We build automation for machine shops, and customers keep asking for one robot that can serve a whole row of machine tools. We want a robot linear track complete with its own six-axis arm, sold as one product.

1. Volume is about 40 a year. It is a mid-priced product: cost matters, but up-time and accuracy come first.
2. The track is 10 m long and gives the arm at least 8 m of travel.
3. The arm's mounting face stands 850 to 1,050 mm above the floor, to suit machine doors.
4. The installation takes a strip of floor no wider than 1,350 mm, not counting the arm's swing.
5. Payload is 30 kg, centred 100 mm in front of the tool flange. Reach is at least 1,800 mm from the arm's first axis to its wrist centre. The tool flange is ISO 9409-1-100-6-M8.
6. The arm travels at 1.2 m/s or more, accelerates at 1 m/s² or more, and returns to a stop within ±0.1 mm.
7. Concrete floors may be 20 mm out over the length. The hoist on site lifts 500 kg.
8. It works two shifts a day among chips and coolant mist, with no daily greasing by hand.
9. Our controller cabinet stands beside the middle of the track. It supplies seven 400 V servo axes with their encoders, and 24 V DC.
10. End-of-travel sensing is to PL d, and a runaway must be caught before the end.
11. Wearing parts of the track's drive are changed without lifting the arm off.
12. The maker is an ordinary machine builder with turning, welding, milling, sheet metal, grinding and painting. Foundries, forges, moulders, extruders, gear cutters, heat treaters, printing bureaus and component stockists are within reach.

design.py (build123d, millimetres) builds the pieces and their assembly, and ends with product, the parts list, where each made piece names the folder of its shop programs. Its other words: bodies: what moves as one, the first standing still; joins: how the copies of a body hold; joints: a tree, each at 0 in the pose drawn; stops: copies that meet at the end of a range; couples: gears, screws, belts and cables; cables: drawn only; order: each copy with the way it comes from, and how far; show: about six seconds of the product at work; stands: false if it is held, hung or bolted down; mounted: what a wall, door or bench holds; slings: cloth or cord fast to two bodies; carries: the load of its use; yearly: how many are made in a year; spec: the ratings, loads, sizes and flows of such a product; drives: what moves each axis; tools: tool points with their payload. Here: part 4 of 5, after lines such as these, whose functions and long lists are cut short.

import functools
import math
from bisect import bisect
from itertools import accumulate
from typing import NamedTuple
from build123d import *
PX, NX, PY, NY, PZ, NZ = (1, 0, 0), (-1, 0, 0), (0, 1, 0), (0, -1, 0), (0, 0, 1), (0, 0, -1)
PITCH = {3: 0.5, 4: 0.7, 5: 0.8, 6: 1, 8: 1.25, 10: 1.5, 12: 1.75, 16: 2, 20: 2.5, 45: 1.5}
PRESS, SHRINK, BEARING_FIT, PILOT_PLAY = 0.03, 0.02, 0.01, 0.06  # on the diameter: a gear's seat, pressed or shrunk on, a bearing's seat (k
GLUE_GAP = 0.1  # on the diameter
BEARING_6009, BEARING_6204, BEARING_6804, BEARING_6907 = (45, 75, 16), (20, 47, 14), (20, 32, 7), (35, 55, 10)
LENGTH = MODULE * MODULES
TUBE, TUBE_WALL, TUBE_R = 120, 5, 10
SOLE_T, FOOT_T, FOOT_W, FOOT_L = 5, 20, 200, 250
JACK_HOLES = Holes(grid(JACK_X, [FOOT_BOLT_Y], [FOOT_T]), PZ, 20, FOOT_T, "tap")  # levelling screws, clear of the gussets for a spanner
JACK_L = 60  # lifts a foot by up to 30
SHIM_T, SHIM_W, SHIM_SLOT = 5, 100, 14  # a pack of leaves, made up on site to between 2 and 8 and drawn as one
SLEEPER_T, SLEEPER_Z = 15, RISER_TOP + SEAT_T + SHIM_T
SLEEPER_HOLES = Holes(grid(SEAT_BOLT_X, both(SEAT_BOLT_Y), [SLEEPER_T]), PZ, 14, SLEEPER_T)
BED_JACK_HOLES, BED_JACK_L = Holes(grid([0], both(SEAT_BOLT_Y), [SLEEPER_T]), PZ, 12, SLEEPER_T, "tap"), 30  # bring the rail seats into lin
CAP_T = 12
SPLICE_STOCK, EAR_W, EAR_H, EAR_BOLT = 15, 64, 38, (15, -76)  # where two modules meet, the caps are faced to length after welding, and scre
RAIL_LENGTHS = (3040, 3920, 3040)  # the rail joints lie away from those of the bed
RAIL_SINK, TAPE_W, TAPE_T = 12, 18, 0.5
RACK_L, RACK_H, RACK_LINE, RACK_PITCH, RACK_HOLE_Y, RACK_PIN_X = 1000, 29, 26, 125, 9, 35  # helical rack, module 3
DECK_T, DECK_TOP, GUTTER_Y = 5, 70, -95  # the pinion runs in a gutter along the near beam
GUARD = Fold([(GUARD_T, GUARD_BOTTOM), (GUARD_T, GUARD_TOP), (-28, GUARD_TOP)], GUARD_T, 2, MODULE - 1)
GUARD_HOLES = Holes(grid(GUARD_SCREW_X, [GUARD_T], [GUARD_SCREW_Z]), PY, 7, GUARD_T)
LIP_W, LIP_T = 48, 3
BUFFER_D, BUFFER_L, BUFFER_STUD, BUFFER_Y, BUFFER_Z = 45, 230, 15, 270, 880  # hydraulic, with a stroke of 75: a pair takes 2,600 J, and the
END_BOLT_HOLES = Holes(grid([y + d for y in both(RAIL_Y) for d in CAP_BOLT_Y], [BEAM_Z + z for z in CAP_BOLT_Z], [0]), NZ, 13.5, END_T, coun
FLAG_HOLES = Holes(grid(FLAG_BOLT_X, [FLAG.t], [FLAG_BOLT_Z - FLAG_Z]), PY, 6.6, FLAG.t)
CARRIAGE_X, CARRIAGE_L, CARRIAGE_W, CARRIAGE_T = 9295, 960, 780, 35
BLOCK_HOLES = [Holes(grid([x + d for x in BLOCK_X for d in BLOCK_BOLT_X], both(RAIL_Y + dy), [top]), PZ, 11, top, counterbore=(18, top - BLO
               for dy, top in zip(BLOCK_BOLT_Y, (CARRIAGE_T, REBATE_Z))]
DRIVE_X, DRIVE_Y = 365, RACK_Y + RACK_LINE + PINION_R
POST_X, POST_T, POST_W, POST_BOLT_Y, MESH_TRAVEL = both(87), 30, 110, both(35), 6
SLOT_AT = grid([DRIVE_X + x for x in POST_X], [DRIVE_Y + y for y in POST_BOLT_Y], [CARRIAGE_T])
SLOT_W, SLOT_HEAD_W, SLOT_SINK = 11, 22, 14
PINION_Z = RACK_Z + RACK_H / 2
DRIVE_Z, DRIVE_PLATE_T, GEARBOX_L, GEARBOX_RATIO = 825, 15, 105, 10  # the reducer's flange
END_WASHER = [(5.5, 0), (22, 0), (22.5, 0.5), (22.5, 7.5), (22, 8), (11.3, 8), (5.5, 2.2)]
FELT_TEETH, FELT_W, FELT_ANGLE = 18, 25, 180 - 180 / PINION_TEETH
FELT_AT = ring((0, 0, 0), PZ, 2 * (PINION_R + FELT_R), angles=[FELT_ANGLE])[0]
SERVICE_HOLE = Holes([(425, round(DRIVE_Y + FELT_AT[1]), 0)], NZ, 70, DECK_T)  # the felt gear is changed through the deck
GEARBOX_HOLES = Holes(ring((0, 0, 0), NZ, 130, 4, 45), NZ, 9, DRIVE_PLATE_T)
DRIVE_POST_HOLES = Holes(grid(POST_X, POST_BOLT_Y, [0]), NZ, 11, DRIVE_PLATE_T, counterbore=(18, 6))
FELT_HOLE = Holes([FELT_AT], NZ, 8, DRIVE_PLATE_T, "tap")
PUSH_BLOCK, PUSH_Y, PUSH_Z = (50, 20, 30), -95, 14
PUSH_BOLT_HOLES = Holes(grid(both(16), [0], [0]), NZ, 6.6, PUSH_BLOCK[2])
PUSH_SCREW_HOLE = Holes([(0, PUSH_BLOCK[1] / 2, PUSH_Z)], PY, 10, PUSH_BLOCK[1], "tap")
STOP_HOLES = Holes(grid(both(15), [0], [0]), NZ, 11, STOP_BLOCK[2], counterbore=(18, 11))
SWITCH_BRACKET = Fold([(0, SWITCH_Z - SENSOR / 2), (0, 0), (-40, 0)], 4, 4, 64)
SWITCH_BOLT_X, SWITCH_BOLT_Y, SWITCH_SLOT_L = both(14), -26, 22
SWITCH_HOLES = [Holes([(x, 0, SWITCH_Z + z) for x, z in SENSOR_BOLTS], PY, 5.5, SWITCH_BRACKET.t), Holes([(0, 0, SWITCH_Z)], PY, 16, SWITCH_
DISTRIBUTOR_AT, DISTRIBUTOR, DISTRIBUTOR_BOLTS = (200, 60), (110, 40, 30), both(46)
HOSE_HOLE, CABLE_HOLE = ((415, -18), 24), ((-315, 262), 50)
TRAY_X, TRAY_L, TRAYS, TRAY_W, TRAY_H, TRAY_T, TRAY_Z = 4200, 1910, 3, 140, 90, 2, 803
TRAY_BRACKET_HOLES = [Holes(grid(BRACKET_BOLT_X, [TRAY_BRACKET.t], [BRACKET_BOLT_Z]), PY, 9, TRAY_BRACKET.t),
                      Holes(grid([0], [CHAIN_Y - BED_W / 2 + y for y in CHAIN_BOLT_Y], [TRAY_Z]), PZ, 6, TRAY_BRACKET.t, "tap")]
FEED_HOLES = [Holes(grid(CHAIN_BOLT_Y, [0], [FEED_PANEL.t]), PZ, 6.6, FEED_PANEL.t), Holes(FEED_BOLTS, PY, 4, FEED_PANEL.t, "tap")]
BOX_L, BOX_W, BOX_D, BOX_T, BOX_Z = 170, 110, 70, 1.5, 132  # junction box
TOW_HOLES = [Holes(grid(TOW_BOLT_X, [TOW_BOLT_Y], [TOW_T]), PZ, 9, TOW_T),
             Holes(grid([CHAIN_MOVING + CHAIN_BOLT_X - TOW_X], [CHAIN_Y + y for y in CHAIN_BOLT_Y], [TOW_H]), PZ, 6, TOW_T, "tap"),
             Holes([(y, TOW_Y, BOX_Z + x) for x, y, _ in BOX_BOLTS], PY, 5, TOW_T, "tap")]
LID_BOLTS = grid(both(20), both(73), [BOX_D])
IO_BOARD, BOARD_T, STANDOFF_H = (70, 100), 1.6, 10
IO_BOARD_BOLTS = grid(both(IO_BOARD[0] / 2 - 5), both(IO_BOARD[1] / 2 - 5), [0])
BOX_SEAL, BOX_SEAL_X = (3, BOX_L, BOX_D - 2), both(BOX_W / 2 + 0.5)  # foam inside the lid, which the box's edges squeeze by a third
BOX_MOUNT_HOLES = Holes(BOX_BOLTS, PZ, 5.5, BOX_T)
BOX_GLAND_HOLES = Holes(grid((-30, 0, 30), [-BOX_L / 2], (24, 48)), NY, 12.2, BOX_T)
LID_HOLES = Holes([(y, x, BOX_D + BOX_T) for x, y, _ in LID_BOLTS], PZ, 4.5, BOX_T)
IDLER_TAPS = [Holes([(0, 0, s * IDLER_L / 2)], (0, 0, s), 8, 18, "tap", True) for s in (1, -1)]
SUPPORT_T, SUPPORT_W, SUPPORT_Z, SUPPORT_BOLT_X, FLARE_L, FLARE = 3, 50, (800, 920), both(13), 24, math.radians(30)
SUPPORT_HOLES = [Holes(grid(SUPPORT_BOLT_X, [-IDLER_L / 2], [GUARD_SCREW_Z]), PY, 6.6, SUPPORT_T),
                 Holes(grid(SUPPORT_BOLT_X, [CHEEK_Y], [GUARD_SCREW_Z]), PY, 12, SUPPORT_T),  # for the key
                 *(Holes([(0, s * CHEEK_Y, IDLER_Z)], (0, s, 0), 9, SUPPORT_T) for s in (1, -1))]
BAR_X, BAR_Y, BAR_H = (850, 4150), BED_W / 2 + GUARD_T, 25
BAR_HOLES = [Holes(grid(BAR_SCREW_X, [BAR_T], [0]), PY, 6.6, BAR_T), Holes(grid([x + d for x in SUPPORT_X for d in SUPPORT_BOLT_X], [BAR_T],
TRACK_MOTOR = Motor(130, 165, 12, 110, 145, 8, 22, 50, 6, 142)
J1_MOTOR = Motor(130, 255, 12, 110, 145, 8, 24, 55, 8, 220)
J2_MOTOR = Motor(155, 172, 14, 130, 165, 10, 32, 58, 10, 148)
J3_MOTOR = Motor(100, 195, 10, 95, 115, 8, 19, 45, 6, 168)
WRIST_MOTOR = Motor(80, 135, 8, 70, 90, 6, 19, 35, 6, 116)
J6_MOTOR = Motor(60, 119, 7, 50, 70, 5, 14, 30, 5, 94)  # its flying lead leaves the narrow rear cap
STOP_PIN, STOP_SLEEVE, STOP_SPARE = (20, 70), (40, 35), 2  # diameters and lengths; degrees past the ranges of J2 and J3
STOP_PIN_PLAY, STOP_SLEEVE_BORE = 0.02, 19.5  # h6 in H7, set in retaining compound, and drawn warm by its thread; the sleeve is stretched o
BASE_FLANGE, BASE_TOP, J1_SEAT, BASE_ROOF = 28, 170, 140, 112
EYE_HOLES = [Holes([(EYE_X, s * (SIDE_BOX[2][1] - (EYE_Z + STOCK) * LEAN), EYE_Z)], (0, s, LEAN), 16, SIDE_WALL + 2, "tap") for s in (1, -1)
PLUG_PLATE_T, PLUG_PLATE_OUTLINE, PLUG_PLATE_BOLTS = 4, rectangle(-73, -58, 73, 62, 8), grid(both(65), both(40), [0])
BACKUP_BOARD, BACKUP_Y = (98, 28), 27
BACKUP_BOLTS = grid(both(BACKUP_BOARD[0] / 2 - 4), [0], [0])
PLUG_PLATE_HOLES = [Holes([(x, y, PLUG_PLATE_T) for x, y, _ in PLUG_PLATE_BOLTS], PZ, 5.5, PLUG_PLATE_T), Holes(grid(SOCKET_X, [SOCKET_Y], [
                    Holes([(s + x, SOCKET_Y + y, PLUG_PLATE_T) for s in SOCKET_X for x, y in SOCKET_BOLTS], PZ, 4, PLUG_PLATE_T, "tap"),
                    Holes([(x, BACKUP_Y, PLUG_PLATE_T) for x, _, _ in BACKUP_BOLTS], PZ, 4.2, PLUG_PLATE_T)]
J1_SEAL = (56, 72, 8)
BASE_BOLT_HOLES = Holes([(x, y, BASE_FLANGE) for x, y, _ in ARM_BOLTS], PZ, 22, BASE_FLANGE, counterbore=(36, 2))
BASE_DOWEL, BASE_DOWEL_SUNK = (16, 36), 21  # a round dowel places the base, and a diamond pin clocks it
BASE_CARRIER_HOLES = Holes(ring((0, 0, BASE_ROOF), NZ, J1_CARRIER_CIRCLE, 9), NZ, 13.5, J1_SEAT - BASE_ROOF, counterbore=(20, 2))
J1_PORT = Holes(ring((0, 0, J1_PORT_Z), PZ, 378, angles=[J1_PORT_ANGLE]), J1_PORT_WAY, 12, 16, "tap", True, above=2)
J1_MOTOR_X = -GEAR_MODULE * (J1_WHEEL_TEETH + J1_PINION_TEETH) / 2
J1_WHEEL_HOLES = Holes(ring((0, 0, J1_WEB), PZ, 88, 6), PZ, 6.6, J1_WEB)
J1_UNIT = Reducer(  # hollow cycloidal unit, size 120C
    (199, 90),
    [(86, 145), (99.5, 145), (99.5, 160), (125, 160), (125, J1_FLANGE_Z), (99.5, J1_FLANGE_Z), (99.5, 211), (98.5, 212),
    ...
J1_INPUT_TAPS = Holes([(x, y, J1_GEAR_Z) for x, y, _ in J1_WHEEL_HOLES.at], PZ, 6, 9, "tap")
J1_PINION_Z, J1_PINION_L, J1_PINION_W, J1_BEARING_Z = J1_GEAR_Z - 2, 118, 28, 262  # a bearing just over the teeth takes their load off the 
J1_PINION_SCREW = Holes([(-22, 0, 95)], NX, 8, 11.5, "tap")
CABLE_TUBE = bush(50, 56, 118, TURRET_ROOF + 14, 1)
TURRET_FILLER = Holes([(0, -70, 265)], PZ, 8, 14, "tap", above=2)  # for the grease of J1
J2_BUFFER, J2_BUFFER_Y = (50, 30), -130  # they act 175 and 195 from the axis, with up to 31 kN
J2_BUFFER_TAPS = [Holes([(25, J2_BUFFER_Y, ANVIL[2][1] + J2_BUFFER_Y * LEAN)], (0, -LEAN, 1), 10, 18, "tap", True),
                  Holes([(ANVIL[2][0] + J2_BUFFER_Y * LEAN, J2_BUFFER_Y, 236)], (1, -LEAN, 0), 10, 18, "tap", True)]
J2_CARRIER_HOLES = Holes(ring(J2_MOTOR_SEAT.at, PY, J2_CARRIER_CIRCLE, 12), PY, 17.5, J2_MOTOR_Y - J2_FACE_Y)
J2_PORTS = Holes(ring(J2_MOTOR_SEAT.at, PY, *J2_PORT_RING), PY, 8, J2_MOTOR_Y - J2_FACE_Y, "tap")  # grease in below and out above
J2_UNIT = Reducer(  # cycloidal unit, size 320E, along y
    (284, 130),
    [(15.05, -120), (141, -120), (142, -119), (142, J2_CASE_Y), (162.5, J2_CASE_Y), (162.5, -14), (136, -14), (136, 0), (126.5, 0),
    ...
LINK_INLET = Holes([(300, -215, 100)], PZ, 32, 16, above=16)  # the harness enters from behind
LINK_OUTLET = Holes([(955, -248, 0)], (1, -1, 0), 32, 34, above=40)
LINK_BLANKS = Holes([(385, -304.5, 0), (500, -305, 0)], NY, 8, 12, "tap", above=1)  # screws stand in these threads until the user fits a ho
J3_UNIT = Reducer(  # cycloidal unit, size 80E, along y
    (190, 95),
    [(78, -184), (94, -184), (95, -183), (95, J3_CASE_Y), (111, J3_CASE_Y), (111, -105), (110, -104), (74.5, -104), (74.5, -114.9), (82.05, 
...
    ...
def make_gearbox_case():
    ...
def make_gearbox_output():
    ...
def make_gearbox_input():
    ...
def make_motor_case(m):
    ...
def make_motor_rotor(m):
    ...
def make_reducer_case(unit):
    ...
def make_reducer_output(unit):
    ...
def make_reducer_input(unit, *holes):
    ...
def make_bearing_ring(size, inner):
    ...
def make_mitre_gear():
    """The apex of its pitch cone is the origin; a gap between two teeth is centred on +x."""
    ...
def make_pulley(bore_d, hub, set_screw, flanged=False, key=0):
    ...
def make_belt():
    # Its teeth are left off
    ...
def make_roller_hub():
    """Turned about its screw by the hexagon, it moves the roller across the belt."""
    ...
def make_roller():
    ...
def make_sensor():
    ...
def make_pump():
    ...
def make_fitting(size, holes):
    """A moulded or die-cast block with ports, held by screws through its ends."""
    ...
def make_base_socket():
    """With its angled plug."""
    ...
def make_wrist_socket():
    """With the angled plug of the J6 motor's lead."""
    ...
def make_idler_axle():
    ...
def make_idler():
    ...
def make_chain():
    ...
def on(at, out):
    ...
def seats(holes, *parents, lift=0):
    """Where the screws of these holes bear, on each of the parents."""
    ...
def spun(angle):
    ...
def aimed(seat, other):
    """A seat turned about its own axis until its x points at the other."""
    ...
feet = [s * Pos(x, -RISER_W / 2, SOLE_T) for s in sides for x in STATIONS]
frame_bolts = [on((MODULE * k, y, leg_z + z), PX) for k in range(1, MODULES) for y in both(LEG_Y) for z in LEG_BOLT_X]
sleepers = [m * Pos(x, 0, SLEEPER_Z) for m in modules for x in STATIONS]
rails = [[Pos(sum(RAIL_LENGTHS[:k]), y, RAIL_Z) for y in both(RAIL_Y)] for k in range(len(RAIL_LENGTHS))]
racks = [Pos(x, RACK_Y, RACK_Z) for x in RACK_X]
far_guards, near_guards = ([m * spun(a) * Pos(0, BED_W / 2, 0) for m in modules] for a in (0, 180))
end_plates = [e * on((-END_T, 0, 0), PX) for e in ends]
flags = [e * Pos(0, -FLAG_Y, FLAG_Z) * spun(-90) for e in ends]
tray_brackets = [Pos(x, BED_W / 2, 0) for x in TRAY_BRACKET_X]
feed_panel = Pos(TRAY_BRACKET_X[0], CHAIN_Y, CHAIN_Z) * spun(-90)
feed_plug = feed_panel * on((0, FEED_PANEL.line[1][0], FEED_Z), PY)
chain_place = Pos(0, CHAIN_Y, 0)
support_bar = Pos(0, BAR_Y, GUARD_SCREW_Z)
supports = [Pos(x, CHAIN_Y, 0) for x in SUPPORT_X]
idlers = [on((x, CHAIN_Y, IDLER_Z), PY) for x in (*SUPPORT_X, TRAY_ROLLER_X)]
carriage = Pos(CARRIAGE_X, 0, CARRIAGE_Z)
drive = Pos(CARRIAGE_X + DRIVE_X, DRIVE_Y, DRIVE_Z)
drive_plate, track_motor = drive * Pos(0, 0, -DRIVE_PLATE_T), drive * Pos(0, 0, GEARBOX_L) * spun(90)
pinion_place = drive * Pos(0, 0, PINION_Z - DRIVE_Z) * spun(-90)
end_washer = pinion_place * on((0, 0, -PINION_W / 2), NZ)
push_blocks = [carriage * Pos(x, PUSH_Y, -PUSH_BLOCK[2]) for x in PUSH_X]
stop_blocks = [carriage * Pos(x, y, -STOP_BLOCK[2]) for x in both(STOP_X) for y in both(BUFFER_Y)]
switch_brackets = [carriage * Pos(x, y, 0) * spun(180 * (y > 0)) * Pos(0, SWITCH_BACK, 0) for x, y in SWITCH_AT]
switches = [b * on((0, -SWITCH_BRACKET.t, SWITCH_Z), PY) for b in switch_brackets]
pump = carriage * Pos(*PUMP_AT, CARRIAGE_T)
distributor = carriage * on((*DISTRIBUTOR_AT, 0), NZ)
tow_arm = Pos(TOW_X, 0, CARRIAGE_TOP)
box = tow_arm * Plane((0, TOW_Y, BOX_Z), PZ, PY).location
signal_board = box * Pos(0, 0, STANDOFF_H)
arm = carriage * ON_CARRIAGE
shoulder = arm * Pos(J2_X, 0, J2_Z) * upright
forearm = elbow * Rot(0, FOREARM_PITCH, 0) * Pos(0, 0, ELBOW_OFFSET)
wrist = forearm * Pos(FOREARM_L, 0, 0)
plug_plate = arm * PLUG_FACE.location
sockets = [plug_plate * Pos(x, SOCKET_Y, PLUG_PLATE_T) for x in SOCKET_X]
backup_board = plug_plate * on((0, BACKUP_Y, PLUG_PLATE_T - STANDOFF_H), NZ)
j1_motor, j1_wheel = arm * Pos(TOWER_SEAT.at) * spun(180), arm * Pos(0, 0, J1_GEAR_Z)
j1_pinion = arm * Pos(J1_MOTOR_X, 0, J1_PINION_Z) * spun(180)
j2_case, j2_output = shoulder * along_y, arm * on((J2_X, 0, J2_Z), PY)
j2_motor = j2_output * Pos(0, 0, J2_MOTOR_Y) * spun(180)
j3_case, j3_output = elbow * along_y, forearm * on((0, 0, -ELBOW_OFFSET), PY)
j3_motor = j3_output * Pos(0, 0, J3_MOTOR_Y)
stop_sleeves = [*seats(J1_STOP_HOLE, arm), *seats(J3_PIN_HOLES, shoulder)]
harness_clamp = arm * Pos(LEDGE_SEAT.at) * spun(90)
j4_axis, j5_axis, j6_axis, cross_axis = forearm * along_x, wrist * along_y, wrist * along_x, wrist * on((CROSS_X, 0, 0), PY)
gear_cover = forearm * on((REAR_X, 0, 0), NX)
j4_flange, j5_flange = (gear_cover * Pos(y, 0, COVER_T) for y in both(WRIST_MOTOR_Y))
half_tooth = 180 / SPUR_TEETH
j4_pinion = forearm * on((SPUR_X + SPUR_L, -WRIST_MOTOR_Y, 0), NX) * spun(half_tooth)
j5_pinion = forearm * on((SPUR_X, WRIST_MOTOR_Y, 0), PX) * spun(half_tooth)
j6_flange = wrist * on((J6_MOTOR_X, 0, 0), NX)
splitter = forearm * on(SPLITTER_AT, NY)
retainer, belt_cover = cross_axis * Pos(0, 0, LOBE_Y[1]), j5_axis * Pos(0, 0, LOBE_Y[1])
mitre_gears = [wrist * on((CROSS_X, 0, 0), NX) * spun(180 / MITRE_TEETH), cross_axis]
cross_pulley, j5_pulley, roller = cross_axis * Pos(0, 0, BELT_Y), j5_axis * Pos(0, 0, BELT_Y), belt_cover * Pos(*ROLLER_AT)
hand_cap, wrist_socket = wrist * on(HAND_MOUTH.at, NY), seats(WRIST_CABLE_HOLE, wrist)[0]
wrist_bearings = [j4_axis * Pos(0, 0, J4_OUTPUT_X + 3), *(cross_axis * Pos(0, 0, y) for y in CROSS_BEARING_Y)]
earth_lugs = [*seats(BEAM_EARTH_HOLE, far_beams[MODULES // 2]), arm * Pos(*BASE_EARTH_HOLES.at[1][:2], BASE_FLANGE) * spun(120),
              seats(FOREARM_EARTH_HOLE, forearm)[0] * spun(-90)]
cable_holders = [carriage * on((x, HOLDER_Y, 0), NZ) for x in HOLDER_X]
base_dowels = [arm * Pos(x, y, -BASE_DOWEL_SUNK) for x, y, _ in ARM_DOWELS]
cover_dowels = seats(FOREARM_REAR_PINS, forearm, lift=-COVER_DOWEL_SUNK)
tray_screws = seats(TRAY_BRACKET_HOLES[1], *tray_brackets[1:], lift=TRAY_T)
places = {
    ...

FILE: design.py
    "Drive post": [drive * Pos(x, 0, 0) for x in POST_X], "Drive plate": [drive_plate], "Slot washer": [carriage * Pos(p) * Pos(0, 0, -SLOT_SINK) for p in SLOT_AT],
    "Push block": push_blocks, "Push nut": seats(PUSH_SCREW_HOLE, *push_blocks), "Stop block": stop_blocks,
    "Gearbox case": [drive], "Gearbox output": [drive * spun(-90)], "Gearbox input": [drive * spun(90)], "Track motor": [track_motor], "Track rotor": [track_motor],
    "Pinion": [pinion_place], "End washer": [end_washer],
    "Felt gear": [drive * Pos(*FELT_AT[:2], PINION_Z - DRIVE_Z) * spun(FELT_ANGLE + 180)], "Felt axle": seats(FELT_HOLE, drive_plate),
    "Switch bracket": switch_brackets, "Limit switch": switches, "Grease pump": [pump], "Grease distributor": [distributor],
    "Tow arm": [tow_arm], "Junction box": [box], "Box lid": [box * spun(90)], "Clinch nut": [box * on((x, y, BOX_D - BOX_T), NZ) for x, y, _ in LID_BOLTS],
    "Lid seal": [box * Pos(x, 0, 0) for x in BOX_SEAL_X], "Box standoff": [box * Pos(p) for p in IO_BOARD_BOLTS], "Signal board": [signal_board],
    "Cable gland": seats(BOX_GLAND_HOLES, box), "Gland nut": seats(BOX_GLAND_HOLES, box, lift=-BOX_T - 6),

    "Cable holder": cable_holders, "Earth lug": earth_lugs,
    "Cable grommet": [carriage * Pos(*CABLE_HOLE[0], CARRIAGE_T)], "Hose grommet": [carriage * Pos(*HOSE_HOLE[0], CARRIAGE_T)],
    "Harness grommet": seats(LINK_INLET, shoulder, lift=14), "Harness boot": seats(LINK_OUTLET, shoulder, lift=12), "Harness clamp": [harness_clamp],
    "Tube grommet": [arm * on((0, 0, CABLE_TUBE[0][1]), NZ), arm * on((0, 0, CABLE_TUBE[-1][1]), PZ)],
    "Guide grommet": [j4_axis * on((0, 0, GUIDE_TUBE[0][1]), NZ)], "Guide liner": [j4_axis * Pos(0, 0, GUIDE_TUBE[-1][1] - 12)], "Wrist socket": [wrist_socket],

    "Arm base": [arm], "Base dowel": base_dowels[:1], "Base diamond pin": [aimed(base_dowels[1], base_dowels[0])], "Eye bolt": [s for h in EYE_HOLES for s in seats(h, arm)],
    "Stop pin": [s * Pos(0, 0, STOP_SLEEVE[1] - STOP_PIN[1]) for s in stop_sleeves], "Stop sleeve": stop_sleeves, "J1 seal": [arm * Pos(0, 0, J1_SEAT - 5 - J1_SEAL[2])],
    "Plug plate": [plug_plate], "Base socket": sockets, "Plate standoff": [plug_plate * on((x, BACKUP_Y, PLUG_PLATE_T), NZ) for x, _, _ in BACKUP_BOLTS],
    "Backup board": [backup_board],
    "J1 case": [arm], "J1 output": [arm], "J1 input": [arm], "J1 wheel": [j1_wheel], "J1 pinion": [j1_pinion], "J1 motor": [j1_motor], "J1 rotor": [j1_motor],
    "J1 bearing inner": [arm * Pos(J1_MOTOR_X, 0, J1_BEARING_Z)], "J1 bearing outer": [arm * Pos(J1_MOTOR_X, 0, J1_BEARING_Z)],
    "Turret": [arm], "Cable tube": [arm],
    "J2 case": [j2_case], "J2 output": [j2_output], "J2 input": [j2_output * spun(180)], "J2 motor": [j2_motor],
    "J2 rotor": [j2_motor], "J2 buffer": [s for h in J2_BUFFER_TAPS for s in seats(h, arm)],
    "Lower arm": [shoulder],
    "J3 case": [j3_case], "J3 output": [j3_output], "J3 input": [j3_output], "J3 motor": [j3_motor],
    "J3 rotor": [j3_motor], "J3 dowel": [aimed(s, j3_output) for s in seats(J3_DOWEL_HOLES, forearm, lift=-J3_DOWEL_SUNK)], "J3 output washer": seats(J3_CARRIER_HOLES, forearm),
    "Forearm": [forearm], "Gear cover": [gear_cover], "Cover dowel": cover_dowels[:1], "Cover diamond pin": [aimed(cover_dowels[1], cover_dowels[0])], "Harness splitter": [splitter],
    "Wrist motor": [j4_flange * spun(90), j5_flange * spun(90)], "Wrist rotor": [j4_flange * spun(half_tooth), j5_flange * spun(-half_tooth)],
    "Wrist pinion": [j4_pinion, j5_pinion],
    "J4 wheel": [j4_axis * Pos(0, 0, J4_WHEEL_X)], "J5 wheel": [j4_axis * Pos(0, 0, J5_WHEEL_X)], "J4 shaft": [j4_axis], "J5 shaft": [j4_axis], "Guide tube": [j4_axis],
    "Guide bush": [j4_axis * Pos(0, 0, J5_SHAFT[-1][1]), j4_axis * on((0, 0, J5_SHAFT[0][1]), NZ)],
    "J4 bearing inner": [j4_axis * Pos(0, 0, REAR_BEARING_X)], "J4 bearing outer": [j4_axis * Pos(0, 0, REAR_BEARING_X)],
    "J5 bearing inner": [j4_axis * Pos(0, 0, J4_WHEEL_X)], "J5 bearing outer": [j4_axis * Pos(0, 0, J4_WHEEL_X)],
    "J4 case": [j4_axis], "J4 output": [j4_axis], "J4 input": [j4_axis],

    "Wrist": [wrist], "Wrist dowel": [aimed(s, j4_axis) for s in seats(WRIST_PIN_HOLES, wrist, lift=-WRIST_DOWEL_SUNK)],
    "Wrist bearing inner": wrist_bearings, "Wrist bearing outer": wrist_bearings,
    "Mitre gear": mitre_gears, "Cross shaft": [cross_axis], "Cross key": [cross_axis], "Bearing retainer": [retainer],
    "Cross pulley": [cross_pulley], "J5 pulley": [j5_pulley], "Roller hub": [roller], "Tension roller": [roller],
    "Belt": [j5_axis * Pos(CROSS_X / 2, 0, BELT_Y)], "Lead guard": [j5_axis], "Belt cover": [belt_cover],
    "J5 case": [j5_axis], "J5 output": [j5_axis], "J5 input": [j5_axis],
    "Hand": [wrist], "Hand cap": [hand_cap], "Motor adapter": [j6_axis * Pos(0, 0, HAND_FRONT)], "J6 motor": [j6_flange], "J6 rotor": [j6_flange],
    "J6 case": [j6_axis], "J6 output": [j6_axis], "J6 input": [j6_axis], "Tool flange": [j6_axis],
    "Flange dowel": [aimed(s * Rot(180, 0, 0), j6_axis) for s in seats(J6_UNIT.output_holes[1], j6_axis, lift=FLANGE_DOWEL_SUNK)],
}

# Screws: standard, diameter, length, and where their heads bear
PUSH_SCREW_L, J3_WASHER = 55, (10.5, 18, 1.6)
screws = {
    "Levelling screw": ("ISO4026", 20, JACK_L, seats(JACK_HOLES, *feet, lift=JACK_L - FOOT_T)),
    "Frame bolt": ("ISO4017", 16, 270, [b * Pos(0, 0, TUBE + 3) for b in frame_bolts]),
    "Seat screw": ("ISO4762", 12, 35, seats(SLEEPER_HOLES, *sleepers)),
    "Bed jack": ("ISO4026", 12, BED_JACK_L, seats(BED_JACK_HOLES, *sleepers, lift=BED_JACK_L - SLEEPER_T - SHIM_T)),
    "Splice screw": ("ISO4762", 10, 25, [cap * on((*EAR_BOLT, 0), NZ) for cap in places["Splice cap"]]),
    "Rail screw": ("ISO4762", 8, 25, [s for length, pair in zip(RAIL_LENGTHS, rails) for s in seats(rail_holes(length), *pair)]),
    "Rack screw": ("ISO4762", 8, 35, [*seats(rack_holes(RACK_L)[0], *racks[:-1]), *seats(rack_holes(RACK_L // 2)[0], racks[-1])]),
    "Guard screw": ("ISO7380", 6, 10, [s for s in seats(GUARD_HOLES, *near_guards, *far_guards) if s.position.Y < 0 or not BAR_X[0] < s.position.X < BAR_X[1]]),
    "End plate screw": ("ISO10642", 12, 35, seats(END_BOLT_HOLES, *end_plates)),
    "Flag screw": ("ISO4762", 6, 16, seats(FLAG_HOLES, *flags)),
    "Bracket screw": ("ISO4762", 8, 16, seats(TRAY_BRACKET_HOLES[0], *tray_brackets)),
    "Tray screw": ("ISO7380", 6, 8, tray_screws),
    "Feed panel screw": ("ISO7380", 6, 12, seats(FEED_HOLES[0], feed_panel)),
    "Feed connector screw": ("ISO4762", 4, 10, seats(FEED_PLUG_HOLES, feed_plug)),
    "Chain foot screw": ("ISO7380", 6, 16, seats(CHAIN_HOLES, chain_place)[:2]),
    "Chain head screw": ("ISO7380", 6, 10, seats(CHAIN_HOLES, chain_place)[2:]),
    "Support bar screw": ("ISO7380", 6, 25, seats(BAR_HOLES[0], support_bar)),
    "Support screw": ("ISO4762", 6, 16, seats(SUPPORT_HOLES[0], *supports)),
    "Axle screw": ("ISO7380", 8, 16, [s for idler, t in zip(idlers, [SUPPORT_T] * len(supports) + [TRAY_T]) for h in IDLER_TAPS for s in seats(h, idler, lift=t)]),

    "Block screw": ("ISO4762", 10, 20, [s for h in BLOCK_HOLES for s in seats(h, carriage)]),
    "Slot screw": ("ISO4762", 10, 40, [carriage * Pos(p) * Pos(0, 0, 2 - SLOT_SINK) for p in SLOT_AT]),
    "Drive post screw": ("ISO4762", 10, 25, seats(DRIVE_POST_HOLES, drive_plate)),
    "Gearbox screw": ("ISO4762", 8, 25, seats(GEARBOX_HOLES, drive_plate)),
    "Track motor screw": ("ISO4762", 8, 25, seats(motor_holes(TRACK_MOTOR), track_motor)),
    "Pinion screw": ("ISO10642", 10, 30, [end_washer * Pos(0, 0, END_WASHER[4][1])]),
    "Push block screw": ("ISO4762", 6, 40, seats(PUSH_BOLT_HOLES, *push_blocks)),
    "Push screw": ("ISO4017", 10, PUSH_SCREW_L, seats(PUSH_SCREW_HOLE, *push_blocks, lift=DRIVE_Y + POST_W / 2 + PUSH_SCREW_L - PUSH_Y - PUSH_BLOCK[1] / 2)),
    "Stop block screw": ("ISO4762", 10, 60, seats(STOP_HOLES, *stop_blocks)),
    "Switch bracket screw": ("ISO4762", 6, 12, [b * on((x, SWITCH_BOLT_Y, -SWITCH_BRACKET.t), NZ) for b in switch_brackets for x in SWITCH_BOLT_X]),
    "Limit switch screw": ("ISO4762", 5, 16, seats(SWITCH_HOLES[0], *switch_brackets)),
    "Pump screw": ("ISO4762", 6, 16, seats(PUMP_HOLES, pump)),
    "Distributor screw": ("ISO4762", 6, 16, seats(DISTRIBUTOR_HOLES, distributor)),
    "Holder screw": ("ISO4762", 6, 12, seats(HOLDER_HOLES, *cable_holders)),
    "Earth screw": ("ISO4762", 8, 12, [lug * Pos(0, 0, LUG_T) for lug in earth_lugs]),
    "Tow arm screw": ("ISO4762", 8, 16, seats(TOW_HOLES[0], tow_arm)),
    "Box screw": ("ISO4762", 5, 8, seats(BOX_MOUNT_HOLES, box)),
    "Lid screw": ("ISO7380", 4, 8, seats(LID_HOLES, box * spun(90))),
    "Signal board screw": ("ISO4762", 3, 6, seats(board_holes(IO_BOARD_BOLTS), signal_board)),

    "Base screw": ("ISO4762", 20, 55, seats(BASE_BOLT_HOLES, arm)),
    "Plug plate screw": ("ISO4762", 5, 12, seats(PLUG_PLATE_HOLES[0], plug_plate)),
    "Socket screw": ("ISO4762", 4, 8, seats(SOCKET_HOLES, *sockets)),
    "Backup board screw": ("ISO4762", 3, 6, seats(board_holes(BACKUP_BOLTS), backup_board)),
    "J1 output screw": ("ISO4762", 12, 45, seats(BASE_CARRIER_HOLES, arm)),
    "J1 case screw": ("ISO4762", 10, 40, seats(J1_UNIT.case_holes[0], arm)),
    "J1 wheel screw": ("ISO4762", 6, 25, seats(J1_WHEEL_HOLES, j1_wheel)),
    "J1 set screw": ("ISO4026", 8, 10, seats(J1_PINION_SCREW, j1_pinion)),
    "J1 motor screw": ("ISO4762", 8, 25, seats(motor_holes(J1_MOTOR), j1_motor)),
    "J2 output screw": ("ISO4762", 16, 55, seats(J2_CARRIER_HOLES, arm)),
    "J2 case screw": ("ISO4762", 12, 55, seats(J2_UNIT.case_holes[0], j2_case)),
    "J2 motor screw": ("ISO4762", 10, 30, seats(motor_holes(J2_MOTOR), j2_motor)),
    "Clamp screw": ("ISO4762", 6, 16, seats(HOLDER_HOLES, harness_clamp)),
    "Blanking screw": ("ISO4762", 8, 10, seats(LINK_BLANKS, shoulder)),
    "J3 case screw": ("ISO4762", 8, 40, seats(J3_UNIT.case_holes[0], j3_case)),
    "J3 output screw": ("ISO4762", 10, 75, seats(J3_CARRIER_HOLES, forearm, lift=J3_WASHER[2])),
    "J3 motor screw": ("ISO4762", 8, 25, seats(motor_holes(J3_MOTOR), j3_motor)),
    "Gear cover screw": ("ISO4762", 6, 25, seats(COVER_HOLES[0], gear_cover)),
    "Wrist motor screw": ("ISO4762", 6, 16, seats(motor_holes(WRIST_MOTOR), j4_flange, j5_flange)),
    "Wrist set screw": ("ISO4026", 5, 8, [seats(SPUR_SCREW, j4_pinion, lift=0.5)[1], seats(SPUR_SCREW, j5_pinion, lift=0.5)[0]]),
    "Grease plug": ("ISO4026", 8, 10, [*seats(TURRET_FILLER, arm), *seats(COVER_FILLER, gear_cover)]),
    "J1 grease plug": ("ISO4026", 12, 12, seats(J1_PORT, arm)),
    "J2 grease plug": ("ISO4026", 8, 10, seats(J2_PORTS, arm)),
    "J3 grease plug": ("ISO4026", 8, 10, seats(J3_PORTS, forearm)),
    "Wrist grease plug": ("ISO4026", 8, 10, [s for h in WRIST_PORTS for s in seats(h, wrist)]),
    "Gear room plug": ("ISO4026", 8, 10, seats(FOREARM_CLAMP_HOLES, forearm)),
    "Splitter screw": ("ISO4762", 5, 16, seats(SPLITTER_HOLES, splitter)),
    "J4 case screw": ("ISO4762", 5, 30, seats(J4_UNIT.case_holes[0], j4_axis)),
    "J4 output screw": ("ISO4762", 6, 25, seats(WRIST_SCREW_HOLES, wrist)),
    "Retainer screw": ("ISO7380", 3, 8, seats(RETAINER_HOLES[0], retainer)),
    "Mitre set screw": ("ISO4026", 4, 5, seats(MITRE_SCREW, *mitre_gears)),
    "Cross pulley screw": ("ISO4026", 4, 10, seats(CROSS_PULLEY_SCREW, cross_pulley)),
    "J5 pulley screw": ("ISO4026", 4, 4, seats(J5_PULLEY_SCREW, j5_pulley)),
    "Roller screw": ("ISO4762", 5, 30, seats(ROLLER_HOLE, roller)),
    "Lead guard screw": ("ISO4762", 4, 20, seats(SHELF_HOLES, j5_axis)),
    "Belt cover screw": ("ISO4762", 4, 16, seats(BELT_COVER_HOLES, belt_cover)),
    "J5 case screw": ("ISO4762", 4, 25, seats(J5_UNIT.case_holes[0], j5_axis)),
    "J5 output screw": ("ISO4762", 5, 16, seats(HAND_SCREW_HOLES, wrist)),
    "Hand cap screw": ("ISO4762", 4, 10, seats(HAND_CAP_HOLES, hand_cap)),
    "J6 motor screw": ("ISO4762", 5, 16, seats(motor_holes(J6_MOTOR), j6_flange)),
    "J6 case screw": ("ISO4762", 4, 35, seats(J6_UNIT.case_holes[0], j6_axis)),
    "Tool flange screw": ("ISO4762", 6, 16, seats(TOOL_HOLES[2], j6_axis)),
}
places.update({name: row[3] for name, row in screws.items()})


def placed(name, piece=None):
    piece = piece or make_screw(*screws[name][:3])
    return [place * piece for place in places[name]]


if __name__ == "__main__":
    assembly = Compound(children=[
        *placed("Long tube", make_long_tube()),  # Long tube
        *placed("End tube", make_end_tube()),  # End tube
        *placed("Cross tube", make_cross_tube()),  # Cross tube
        *placed("End leg", make_end_leg()),  # End leg
        *placed("Leg sleeve", make_leg_sleeve()),  # Leg sleeve
        *placed("Middle leg", make_middle_leg()),  # Middle leg
        *placed("Foot", make_foot()),  # Foot
        *placed("Sole plate", make_sole_plate()),  # Sole plate
        *placed("Foot gusset", make_gusset()),  # Foot gusset
        *placed("Seat", make_seat()),  # Seat
        *placed("Shim", make_shim()),  # Shim
        *placed("Anchor", make_anchor()),  # Anchor
        *placed("Levelling nut", make_nut(20, 10)),  # Levelling nut
        *placed("Frame washer", make_ring(17, 30, 3)),  # Frame washer
        *placed("Frame nut", make_nut(16, 14.8)),  # Frame nut
        *placed("Sleeper", make_sleeper()),  # Sleeper
        *placed("Near beam", make_near_beam()),  # Near beam
        *placed("Far beam", make_far_beam()),  # Far beam
        *placed("Beam cap", make_beam_cap()),  # Beam cap
        *placed("Splice cap", make_splice_cap()),  # Splice cap
        *placed("Splice dowel", make_pin(16, 2 * CAP_T)),  # Splice dowel
        *placed("Bed gusset", make_gusset()),  # Bed gusset
        *placed("Rail pad", make_rail_pad()),  # Rail pad
        *placed("Rack seat", make_rack_seat()),  # Rack seat
        *placed("Rib", make_rib()),  # Rib
        *placed("Deck", make_deck()),  # Deck
        *placed("Deck plug", make_grommet(SERVICE_HOLE.d, 0, DECK_T + 2, 4)),  # Deck plug
        *placed("End rail", make_rail(RAIL_LENGTHS[0])),  # End rail
        *placed("Middle rail", make_rail(RAIL_LENGTHS[1])),  # Middle rail
        *placed("Rail tape", block((LENGTH, TAPE_W, TAPE_T))),  # Rail tape
        *placed("Rack", make_rack(RACK_L)),  # Rack
        *placed("Half rack", make_rack(RACK_L // 2)),  # Half rack
        *placed("Rack pin", make_pin(8, 45)),  # Rack pin
        *placed("Near guard", make_guard()),  # Near guard
        *placed("Far guard", make_guard()),  # Far guard
        *placed("Sealing lip", block((GUARD.width, LIP_W, LIP_T))),  # Sealing lip
        *placed("End plate", make_end_plate()),  # End plate
        *placed("Buffer", make_absorber()),  # Buffer
        *placed("Flag", make_flag()),  # Flag
        *placed("Tray bracket", make_tray_bracket()),  # Tray bracket
        *placed("Tray", make_tray()),  # Tray
        *placed("Feed panel", make_feed_panel()),  # Feed panel
        *placed("Feed connector", make_fitting(FEED_PLUG, FEED_PLUG_HOLES)),  # Feed connector
        *placed("Energy chain", make_chain()),  # Energy chain
        *placed("Chain nut", make_nut(6, 5.2)),  # Chain nut
        *placed("Support bar", make_support_bar()),  # Support bar
        *placed("Chain support", make_chain_support()),  # Chain support
        *placed("Roller axle", make_idler_axle()),  # Roller axle
        *placed("Support roller", make_idler()),  # Support roller
        *placed("Guide block", make_guide_block()),  # Guide block
        *placed("Carriage plate", make_carriage_plate()),  # Carriage plate
        *placed("Drive post", make_drive_post()),  # Drive post
        *placed("Drive plate", make_drive_plate()),  # Drive plate
        *placed("Slot washer", make_ring(10.5, 20, 2)),  # Slot washer
        *placed("Push block", make_push_block()),  # Push block
        *placed("Push nut", make_nut(10, 8.4)),  # Push nut
        *placed("Stop block", make_stop_block()),  # Stop block
        *placed("Gearbox case", make_gearbox_case()),  # Gearbox case
        *placed("Gearbox output", make_gearbox_output()),  # Gearbox output
        *placed("Gearbox input", make_gearbox_input()),  # Gearbox input
        *placed("Track motor", make_motor_case(TRACK_MOTOR)),  # Track motor
        *placed("Track rotor", make_motor_rotor(TRACK_MOTOR)),  # Track rotor
        *placed("Pinion", make_pinion()),  # Pinion
        *placed("End washer", make_end_washer()),  # End washer
        *placed("Felt gear", make_felt_gear()),  # Felt gear
        *placed("Felt axle", make_felt_axle()),  # Felt axle
        *placed("Switch bracket", make_switch_bracket()),  # Switch bracket
        *placed("Limit switch", make_sensor()),  # Limit switch
        *placed("Grease pump", make_pump()),  # Grease pump
        *placed("Grease distributor", make_fitting(DISTRIBUTOR, DISTRIBUTOR_HOLES)),  # Grease distributor
        *placed("Tow arm", make_tow_arm()),  # Tow arm
        *placed("Junction box", make_junction_box()),  # Junction box
        *placed("Box lid", make_box_lid()),  # Box lid
        *placed("Lid seal", block(BOX_SEAL)),  # Lid seal
        *placed("Clinch nut", make_clinch_nut()),  # Clinch nut
        *placed("Box standoff", make_ring(3, 4.2, STANDOFF_H)),  # Box standoff
        *placed("Signal board", make_signal_board()),  # Signal board
        *placed("Cable gland", make_gland()),  # Cable gland
        *placed("Gland nut", make_nut(12, 6)),  # Gland nut
        *placed("Cable holder", make_cable_holder(25)),  # Cable holder
        *placed("Earth lug", make_earth_lug()),  # Earth lug
        *placed("Cable grommet", make_grommet(CABLE_HOLE[1], 44, CARRIAGE_T, 3)),  # Cable grommet
        *placed("Hose grommet", make_grommet(HOSE_HOLE[1], 19, CARRIAGE_T, 3)),  # Hose grommet
        *placed("Harness grommet", make_grommet(LINK_INLET.d, 18.4, 28, 4)),  # Harness grommet
        *placed("Harness boot", make_grommet(LINK_OUTLET.d, 18.4, 35, 4, 8)),  # Harness boot
        *placed("Harness clamp", make_cable_holder(18)),  # Harness clamp
        *placed("Tube grommet", make_grommet(2 * CABLE_TUBE[0][0], 44, 12, 2.5)),  # Tube grommet
        *placed("Guide grommet", make_grommet(2 * GUIDE_TUBE[0][0], 7.2, 12, 2)),  # Guide grommet
        *placed("Guide liner", make_ring(7.2, 2 * GUIDE_TUBE[0][0] - GLUE_GAP, 14)),  # Guide liner
        *placed("Wrist socket", make_wrist_socket()),  # Wrist socket
        *placed("Arm base", make_arm_base()),  # Arm base
        *placed("Base dowel", make_pin(*BASE_DOWEL)),  # Base dowel
        *placed("Base diamond pin", make_diamond_pin(*BASE_DOWEL, BASE_DOWEL_SUNK)),  # Base diamond pin
        *placed("Eye bolt", make_eye_bolt()),  # Eye bolt
        *placed("Stop pin", make_pin(STOP_PIN[0] - STOP_PIN_PLAY, STOP_PIN[1])),  # Stop pin
        *placed("Stop sleeve", make_ring(STOP_SLEEVE_BORE, *STOP_SLEEVE)),  # Stop sleeve
        *placed("J1 seal", make_ring(*J1_SEAL)),  # J1 seal
        *placed("Plug plate", make_plug_plate()),  # Plug plate
        *placed("Base socket", make_base_socket()),  # Base socket
        *placed("Plate standoff", make_ring(3, 4.2, STANDOFF_H)),  # Plate standoff
        *placed("Backup board", make_backup_board()),  # Backup board
        *placed("J1 case", make_reducer_case(J1_UNIT)),  # J1 case
        *placed("J1 output", make_reducer_output(J1_UNIT)),  # J1 output
        *placed("J1 input", make_reducer_input(J1_UNIT, J1_INPUT_TAPS)),  # J1 input
        *placed("J1 wheel", make_j1_wheel()),  # J1 wheel
        *placed("J1 pinion", make_j1_pinion()),  # J1 pinion
        *placed("J1 bearing inner", make_bearing_ring(BEARING_6009, True)),  # J1 bearing inner
        *placed("J1 bearing outer", make_bearing_ring(BEARING_6009, False)),  # J1 bearing outer
        *placed("J1 motor", make_motor_case(J1_MOTOR)),  # J1 motor
        *placed("J1 rotor", make_motor_rotor(J1_MOTOR)),  # J1 rotor
        *placed("Turret", make_turret()),  # Turret
        *placed("Cable tube", make_cable_tube()),  # Cable tube
        *placed("J2 case", make_reducer_case(J2_UNIT)),  # J2 case
        *placed("J2 output", make_reducer_output(J2_UNIT)),  # J2 output
        *placed("J2 input", make_reducer_input(J2_UNIT)),  # J2 input
        *placed("J2 motor", make_motor_case(J2_MOTOR)),  # J2 motor
        *placed("J2 rotor", make_motor_rotor(J2_MOTOR)),  # J2 rotor
        *placed("J2 buffer", make_buffer(*J2_BUFFER, 10, BUFFER_STUD)),  # J2 buffer
        *placed("Lower arm", make_lower_arm()),  # Lower arm
        *placed("J3 case", make_reducer_case(J3_UNIT)),  # J3 case
        *placed("J3 output", make_reducer_output(J3_UNIT)),  # J3 output
        *placed("J3 input", make_reducer_input(J3_UNIT)),  # J3 input
        *placed("J3 motor", make_motor_case(J3_MOTOR)),  # J3 motor
        *placed("J3 rotor", make_motor_rotor(J3_MOTOR)),  # J3 rotor
        *placed("J3 dowel", make_diamond_pin(*J3_DOWEL, J3_DOWEL_SUNK)),  # J3 dowel
        *placed("J3 output washer", make_ring(*J3_WASHER)),  # J3 output washer
        *placed("Forearm", make_forearm()),  # Forearm

        *placed("Gear cover", make_gear_cover()),  # Gear cover
        *placed("Cover dowel", make_pin(*COVER_DOWEL)),  # Cover dowel
        *placed("Cover diamond pin", make_diamond_pin(*COVER_DOWEL, COVER_DOWEL_SUNK)),  # Cover diamond pin
        *placed("Harness splitter", make_fitting(SPLITTER, SPLITTER_HOLES)),  # Harness splitter
        *placed("Wrist motor", make_motor_case(WRIST_MOTOR)),  # Wrist motor
        *placed("Wrist rotor", make_motor_rotor(WRIST_MOTOR)),  # Wrist rotor
        *placed("Wrist pinion", make_wrist_pinion()),  # Wrist pinion
        *placed("J4 wheel", make_j4_wheel()),  # J4 wheel
        *placed("J5 wheel", make_j5_wheel()),  # J5 wheel
        *placed("J4 shaft", make_j4_shaft()),  # J4 shaft
        *placed("J5 shaft", make_j5_shaft()),  # J5 shaft
        *placed("Guide tube", make_guide_tube()),  # Guide tube
        *placed("Guide bush", turned(GUIDE_BUSH)),  # Guide bush
        *placed("J4 bearing inner", make_bearing_ring(BEARING_6907, True)),  # J4 bearing inner
        *placed("J4 bearing outer", make_bearing_ring(BEARING_6907, False)),  # J4 bearing outer
        *placed("J5 bearing inner", make_bearing_ring(BEARING_6804, True)),  # J5 bearing inner
        *placed("J5 bearing outer", make_bearing_ring(BEARING_6804, False)),  # J5 bearing outer
        *placed("J4 case", make_reducer_case(J4_UNIT)),  # J4 case
        *placed("J4 output", make_reducer_output(J4_UNIT)),  # J4 output
        *placed("J4 input", make_reducer_input(J4_UNIT)),  # J4 input
        *placed("Wrist", make_wrist()),  # Wrist
        *placed("Wrist dowel", make_diamond_pin(*WRIST_DOWEL, WRIST_DOWEL_SUNK)),  # Wrist dowel
        *placed("Wrist bearing inner", make_bearing_ring(BEARING_6204, True)),  # Wrist bearing inner
        *placed("Wrist bearing outer", make_bearing_ring(BEARING_6204, False)),  # Wrist bearing outer
        *placed("Mitre gear", make_mitre_gear()),  # Mitre gear
        *placed("Cross shaft", make_cross_shaft()),  # Cross shaft
        *placed("Cross key", make_cross_key()),  # Cross key
        *placed("Bearing retainer", make_bearing_retainer()),  # Bearing retainer
        *placed("Cross pulley", make_pulley(HUB_BORE, BELT_Y - LOBE_Y[1], CROSS_PULLEY_SCREW, key=CROSS_KEY)),  # Cross pulley
        *placed("J5 pulley", make_pulley(J5_INPUT_D - PRESS, 4, J5_PULLEY_SCREW, flanged=True)),  # J5 pulley
        *placed("Belt", make_belt()),  # Belt
        *placed("Roller hub", make_roller_hub()),  # Roller hub
        *placed("Tension roller", make_roller()),  # Tension roller
        *placed("Lead guard", make_lead_guard()),  # Lead guard
        *placed("Belt cover", make_belt_cover()),  # Belt cover
        *placed("J5 case", make_reducer_case(J5_UNIT)),  # J5 case
        *placed("J5 output", make_reducer_output(J5_UNIT)),  # J5 output
        *placed("J5 input", make_reducer_input(J5_UNIT)),  # J5 input
        *placed("Hand", make_hand()),  # Hand
        *placed("Hand cap", make_hand_cap()),  # Hand cap
        *placed("Motor adapter", make_motor_adapter()),  # Motor adapter
        *placed("J6 motor", make_motor_case(J6_MOTOR)),  # J6 motor
        *placed("J6 rotor", make_motor_rotor(J6_MOTOR)),  # J6 rotor
        *placed("J6 case", make_reducer_case(J6_UNIT)),  # J6 case
        *placed("J6 output", make_reducer_output(J6_UNIT)),  # J6 output
        *placed("J6 input", make_reducer_input(J6_UNIT)),  # J6 input
        *placed("Tool flange", make_tool_flange()),  # Tool flange
        *placed("Flange dowel", make_diamond_pin(*FLANGE_DOWEL, FLANGE_DOWEL_SUNK)),  # Flange dowel
        *placed("Levelling screw"),  # Levelling screw
        *placed("Frame bolt"),  # Frame bolt
        *placed("Seat screw"),  # Seat screw
        *placed("Bed jack"),  # Bed jack
        *placed("Splice screw"),  # Splice screw
        *placed("Rail screw"),  # Rail screw
        *placed("Rack screw"),  # Rack screw
        *placed("Guard screw"),  # Guard screw
        *placed("End plate screw"),  # End plate screw
        *placed("Flag screw"),  # Flag screw
        *placed("Bracket screw"),  # Bracket screw
        *placed("Tray screw"),  # Tray screw
        *placed("Feed panel screw"),  # Feed panel screw
        *placed("Feed connector screw"),  # Feed connector screw
        *placed("Chain foot screw"),  # Chain foot screw
        *placed("Chain head screw"),  # Chain head screw
        *placed("Support bar screw"),  # Support bar screw
        *placed("Support screw"),  # Support screw
        *placed("Axle screw"),  # Axle screw
        *placed("Block screw"),  # Block screw
        *placed("Slot screw"),  # Slot screw
        *placed("Drive post screw"),  # Drive post screw
        *placed("Gearbox screw"),  # Gearbox screw
        *placed("Track motor screw"),  # Track motor screw
        *placed("Pinion screw"),  # Pinion screw
        *placed("Push block screw"),  # Push block screw
        *placed("Push screw"),  # Push screw
        *placed("Stop block screw"),  # Stop block screw
        *placed("Switch bracket screw"),  # Switch bracket screw
        *placed("Limit switch screw"),  # Limit switch screw
        *placed("Pump screw"),  # Pump screw
        *placed("Distributor screw"),  # Distributor screw
        *placed("Holder screw"),  # Holder screw
        *placed("Earth screw"),  # Earth screw
        *placed("Tow arm screw"),  # Tow arm screw
        *placed("Box screw"),  # Box screw
        *placed("Lid screw"),  # Lid screw
        *placed("Signal board screw"),  # Signal board screw
        *placed("Base screw"),  # Base screw
        *placed("Plug plate screw"),  # Plug plate screw
        *placed("Socket screw"),  # Socket screw
        *placed("Backup board screw"),  # Backup board screw
        *placed("J1 output screw"),  # J1 output screw
        *placed("J1 case screw"),  # J1 case screw
        *placed("J1 wheel screw"),  # J1 wheel screw
        *placed("J1 set screw"),  # J1 set screw
        *placed("J1 motor screw"),  # J1 motor screw
        *placed("J2 output screw"),  # J2 output screw
        *placed("J2 case screw"),  # J2 case screw
        *placed("J2 motor screw"),  # J2 motor screw
        *placed("Clamp screw"),  # Clamp screw
        *placed("Blanking screw"),  # Blanking screw
        *placed("J3 case screw"),  # J3 case screw
        *placed("J3 output screw"),  # J3 output screw
        *placed("J3 motor screw"),  # J3 motor screw
        *placed("Gear cover screw"),  # Gear cover screw
        *placed("Wrist motor screw"),  # Wrist motor screw
        *placed("Wrist set screw"),  # Wrist set screw
        *placed("Splitter screw"),  # Splitter screw
        *placed("J4 case screw"),  # J4 case screw
        *placed("J4 output screw"),  # J4 output screw
        *placed("Retainer screw"),  # Retainer screw
        *placed("Mitre set screw"),  # Mitre set screw
        *placed("Cross pulley screw"),  # Cross pulley screw
        *placed("J5 pulley screw"),  # J5 pulley screw
        *placed("Roller screw"),  # Roller screw
        *placed("Lead guard screw"),  # Lead guard screw
        *placed("Grease plug"),  # Grease plug
        *placed("J1 grease plug"),  # J1 grease plug
        *placed("J2 grease plug"),  # J2 grease plug
        *placed("J3 grease plug"),  # J3 grease plug
        *placed("Wrist grease plug"),  # Wrist grease plug
        *placed("Gear room plug"),  # Gear room plug
        *placed("Belt cover screw"),  # Belt cover screw
        *placed("J5 case screw"),  # J5 case screw
        *placed("J5 output screw"),  # J5 output screw
        *placed("Hand cap screw"),  # Hand cap screw
        *placed("J6 motor screw"),  # J6 motor screw
        *placed("J6 case screw"),  # J6 case screw
        *placed("Tool flange screw"),  # Tool flange screw
    ])


# ================= The product =================

STEEL, SHEET, GEAR_STEEL, CAST_ALLOY, BAR_ALLOY = "mild steel S235", "steel DC01", "case-hardening steel 16MnCr5", "aluminium A356", "aluminium 6061-T6"
ORANGE, BLACK, GREY, BLACKENED, DARK_STEEL = "#fb5a24 paint", "#1c1d1b paint", "#9c9c9a paint", "blackened steel", "#55504e steel"
LINEAR_GUIDE = "profile rail linear guide, size 30, with sealed flanged ball blocks"
RACK_SET = "helical rack and pinion set, module 3, quality 6, hardened and ground"
GEARBOX = "planetary gearbox 10:1, 115 frame, 5 arcmin"
J1_GEAR = "hollow cycloidal reducer 120C, 36.75:1, with main bearings and seals"
J2_GEAR = "cycloidal reducer 320E, 141:1, closed, with main bearings, lip seals and two grease ports in its output"
J3_GEAR = "cycloidal reducer 80E, 121:1, closed, with main bearings, lip seals and two grease ports in its output"
J4_GEAR, J5_GEAR, J6_GEAR = (f"strain wave reducer, size {size}, {ratio}:1, sealed, with crossed roller bearing"
                             for size, ratio in ((32, WRIST_RATIO), (25, WRIST_RATIO), (20, J6_RATIO)))
ROLLER = "eccentric belt tension roller 26 x 12, with sealed ball bearing"
PROXIMITY = "inductive safety switch 24 V, PL d, two self-testing outputs that are on while no metal is near, 15 mm range, 40 mm cube, M12 plug"
IDLER = "plastic conveyor roller 50 x 134 on ball bearings, axle 12 x 136 with M8 female ends"
TOUCHED_UP = ("Levelling screw", "Seat screw", "Bed jack", "Splice screw", "End plate screw", "Blanking screw")  # painted over after fitting


def made(folder, material, finish, **more):
    return {"folder": folder, "material": material, "finish": finish, **more}


def bought(name, finish=None, grams=None, threads=None, **more):
    return {key: value for key, value in dict(bought=name, finish=finish, grams=grams, threads=threads, **more).items() if value}


def servo(rating):
    return f"AC servo motor {rating}, with 24 V brake and absolute encoder"


def tapped(*patterns):
    return [{"male": False, "d": h.d, "pitch": PITCH[h.d], "from": list(p), "to": list(Vector(p) - Vector(h.out) * h.depth)} for h in patterns for p in h.at]


def stud(d, length):
    return [{"male": True, "d": d, "pitch": PITCH[d], "from": [0, 0, 0], "to": [0, 0, -length]}]


pieces = {
    "Long tube": made("long_tube", STEEL, ORANGE),
    "End tube": made("end_tube", STEEL, ORANGE),
    "Cross tube": made("cross_tube", STEEL, ORANGE),
    "End leg": made("end_leg", STEEL, ORANGE),
    "Leg sleeve": made("leg_sleeve", STEEL, ORANGE),
    "Middle leg": made("middle_leg", STEEL, ORANGE),
    "Foot": made("foot", STEEL, ORANGE, threads=tapped(JACK_HOLES)),
    "Sole plate": made("sole_plate", STEEL, ORANGE),
    "Foot gusset": made("gusset", STEEL, ORANGE),
    "Seat": made("seat", STEEL, ORANGE),
    "Shim": made("shim", STEEL, "zinc steel"),
    "Anchor": bought("wedge anchor M16x180 with nut and washer", ORANGE, 130, hosted=True),
    "Levelling nut": bought("ISO4035 M20", ORANGE),
    "Frame washer": bought("ISO7089 M16", BLACKENED),
    "Frame nut": bought("ISO4032 M16", BLACKENED),
    "Sleeper": made("sleeper", STEEL, ORANGE, threads=tapped(BED_JACK_HOLES)),
    "Near beam": made("near_beam", STEEL, ORANGE),
    "Far beam": made("far_beam", STEEL, ORANGE),
    "Beam cap": made("beam_cap", STEEL, ORANGE),
    "Splice cap": made("splice_cap", STEEL, ORANGE),
    "Splice dowel": bought("ISO2338 16x24"),
    "Bed gusset": made("gusset", STEEL, ORANGE),
    "Rail pad": made("rail_pad", STEEL, "steel"),
    "Rack seat": made("rack_seat", STEEL, "steel"),
    "Rib": made("rib", STEEL, ORANGE),
    "Deck": made("deck", STEEL, ORANGE),
    "Deck plug": bought("blanking plug for a 70 mm hole", "black rubber", 45, material="rubber NBR"),
    "End rail": bought(LINEAR_GUIDE, DARK_STEEL, 13600),
    "Middle rail": bought(LINEAR_GUIDE, DARK_STEEL, 17500),
    "Rail tape": bought("self-adhesive steel cover tape for size 30 rail", DARK_STEEL, 700),
    "Rack": bought(RACK_SET, BLACKENED, 5900),
    "Half rack": bought(RACK_SET, BLACKENED, 2950),
    "Rack pin": bought("ISO2338 8x45"),
    "Near guard": made("guard", SHEET, "#e4e4e0 paint"),
    "Far guard": made("guard", SHEET, "#77736f paint"),
    "Sealing lip": bought("self-adhesive sealing strip 48 x 3", "#57504c rubber", 340, material="rubber NBR"),
    "End plate": made("end_plate", STEEL, ORANGE),
    "Buffer": bought("hydraulic safety shock absorber M45x1.5, stroke 75, 1300 J, set for 350 kg at 2.1 m/s with 15 kN at most, with lock nut", BLACKENED, 1600, stud(BUFFER_D, BUFFER_STUD)),
    "Flag": made("flag", "structural steel S355", "zinc steel"),
    "Tray bracket": made("tray_bracket", STEEL, ORANGE),
    "Tray": made("tray", SHEET, "#9a9a96 paint"),
    "Feed panel": made("feed_panel", STEEL, "zinc steel"),
    "Feed connector": bought("modular heavy-duty connector, size 16B, 500 V 40 A, keyed", GREY, 600),
    "Energy chain": bought("gliding energy chain 125 x 50, R175, 5.2 m, without camber, with end brackets and strain-relief blocks", "black plastic", 10600, material="PA6-GF30"),
    "Chain nut": bought("ISO4032 M6"),
    "Support bar": made("support_bar", STEEL, "#77736f paint"),
    "Chain support": made("chain_support", STEEL, "#3c3a2a paint"),
    "Roller axle": bought(IDLER, "zinc steel", 110, tapped(*IDLER_TAPS)),
    "Support roller": bought(IDLER, "#86c440 plastic", 140),
    "Guide block": bought(LINEAR_GUIDE, "steel", 1090, tapped(BLOCK_TAPS)),
    "Carriage plate": made("carriage_plate", "structural steel S355", ORANGE),
    "Drive post": made("drive_post", STEEL, BLACKENED),
    "Drive plate": made("drive_plate", STEEL, BLACKENED),
    "Slot washer": bought("ISO7089 M10"),
    "Push block": made("push_block", STEEL, BLACKENED, threads=tapped(PUSH_SCREW_HOLE)),
    "Push nut": bought("ISO4032 M10"),
    "Stop block": made("stop_block", STEEL, BLACKENED),
    "Gearbox case": bought(GEARBOX, "aluminium", 4600, tapped(*GEARBOX_TAPS)),
    "Gearbox output": bought(GEARBOX, "steel", 2200, tapped(GEARBOX_SHAFT_TAP)),
    "Gearbox input": bought(GEARBOX, "steel", 600),
    "Track motor": bought(servo("2 kW 6.4 Nm 400 V 6 A, 3000 rpm rated and 4500 at most, 130 flange"), BLACK, 6500),
    "Track rotor": bought(servo("2 kW 6.4 Nm 400 V 6 A, 3000 rpm rated and 4500 at most, 130 flange"), "steel", 2000),
    "Pinion": bought(RACK_SET, "steel", 1400),
    "End washer": made("end_washer", "steel C45", BLACKENED),
    "Felt gear": bought("felt lubricating gear, module 3, 18 teeth, on its axle", "#d8cfb4 felt", 40),
    "Felt axle": bought("felt lubricating gear, module 3, 18 teeth, on its axle", "steel", 50, stud(8, 12)),
    "Switch bracket": made("switch_bracket", STEEL, "zinc steel"),
    "Limit switch": bought(PROXIMITY, "#3c3a2a plastic", 130, tapped(SENSOR_TAPS)),
    "Grease pump": bought("electric grease pump 24 V 30 W, 1 litre", GREY, 2800),
    "Grease distributor": bought("progressive grease distributor, 7 outlets", "zinc steel", 700),
    "Tow arm": made("tow_arm", STEEL, BLACK),
    "Junction box": made("junction_box", SHEET, BLACK),
    "Box lid": made("box_lid", SHEET, BLACK),
    "Lid seal": bought("self-adhesive closed-cell foam pad 170 x 68 x 3", "black rubber", 5, material="foam"),
    "Clinch nut": bought("CLINCH M4"),
    "Box standoff": bought("STANDOFF M3x10"),
    "Signal board": made("signal_board", "FR4", "green"),
    "Cable gland": bought("GLAND M12"),
    "Gland nut": bought("ISO4035 M12x1.5"),
    "Cable holder": bought("screw-on cable holder for a 25 mm bundle", "black plastic", 20),
    "Earth lug": bought("copper ring lug M8 for 6 mm2", "copper", 5),
    "Cable grommet": bought("edge grommet 50 x 44", "black rubber", 20, material="rubber NBR"),
    "Hose grommet": bought("edge grommet 24 x 19", "black rubber", 8, material="rubber NBR"),
    "Harness grommet": bought("split cable grommet 32 x 18", "black rubber", 20, material="rubber NBR"),
    "Harness boot": bought("split strain-relief boot 32 x 18", "black rubber", 30, material="rubber NBR"),
    "Harness clamp": bought("two-piece screw-on clamp for an 18 mm cable", "black plastic", 25),
    "Tube grommet": bought("edge grommet 50 x 44, short", "black rubber", 8, material="rubber NBR"),
    "Guide grommet": bought("split cable grommet 10 x 7", "black rubber", 1, material="rubber NBR"),
    "Guide liner": bought("polyamide sleeve 9.9 x 7.2 x 14", "white plastic", 1, material="PA6"),
    "Wrist socket": bought("keyed hybrid socket with angled plug, 14 mm, 500 V 6 A", "zinc", 40),
    "Arm base": made("arm_base", "cast iron", BLACK),
    "Base dowel": bought("ISO2338 16x36"),
    "Base diamond pin": bought("hardened diamond locating pin 16 x 36, shank p6", "steel", 48),
    "Eye bolt": bought("lifting eye bolt DIN 580 M16", BLACKENED, 280, stud(16, 27)),
    "Stop pin": bought("hardened pull dowel 20 h6 x 70", "steel", 172),
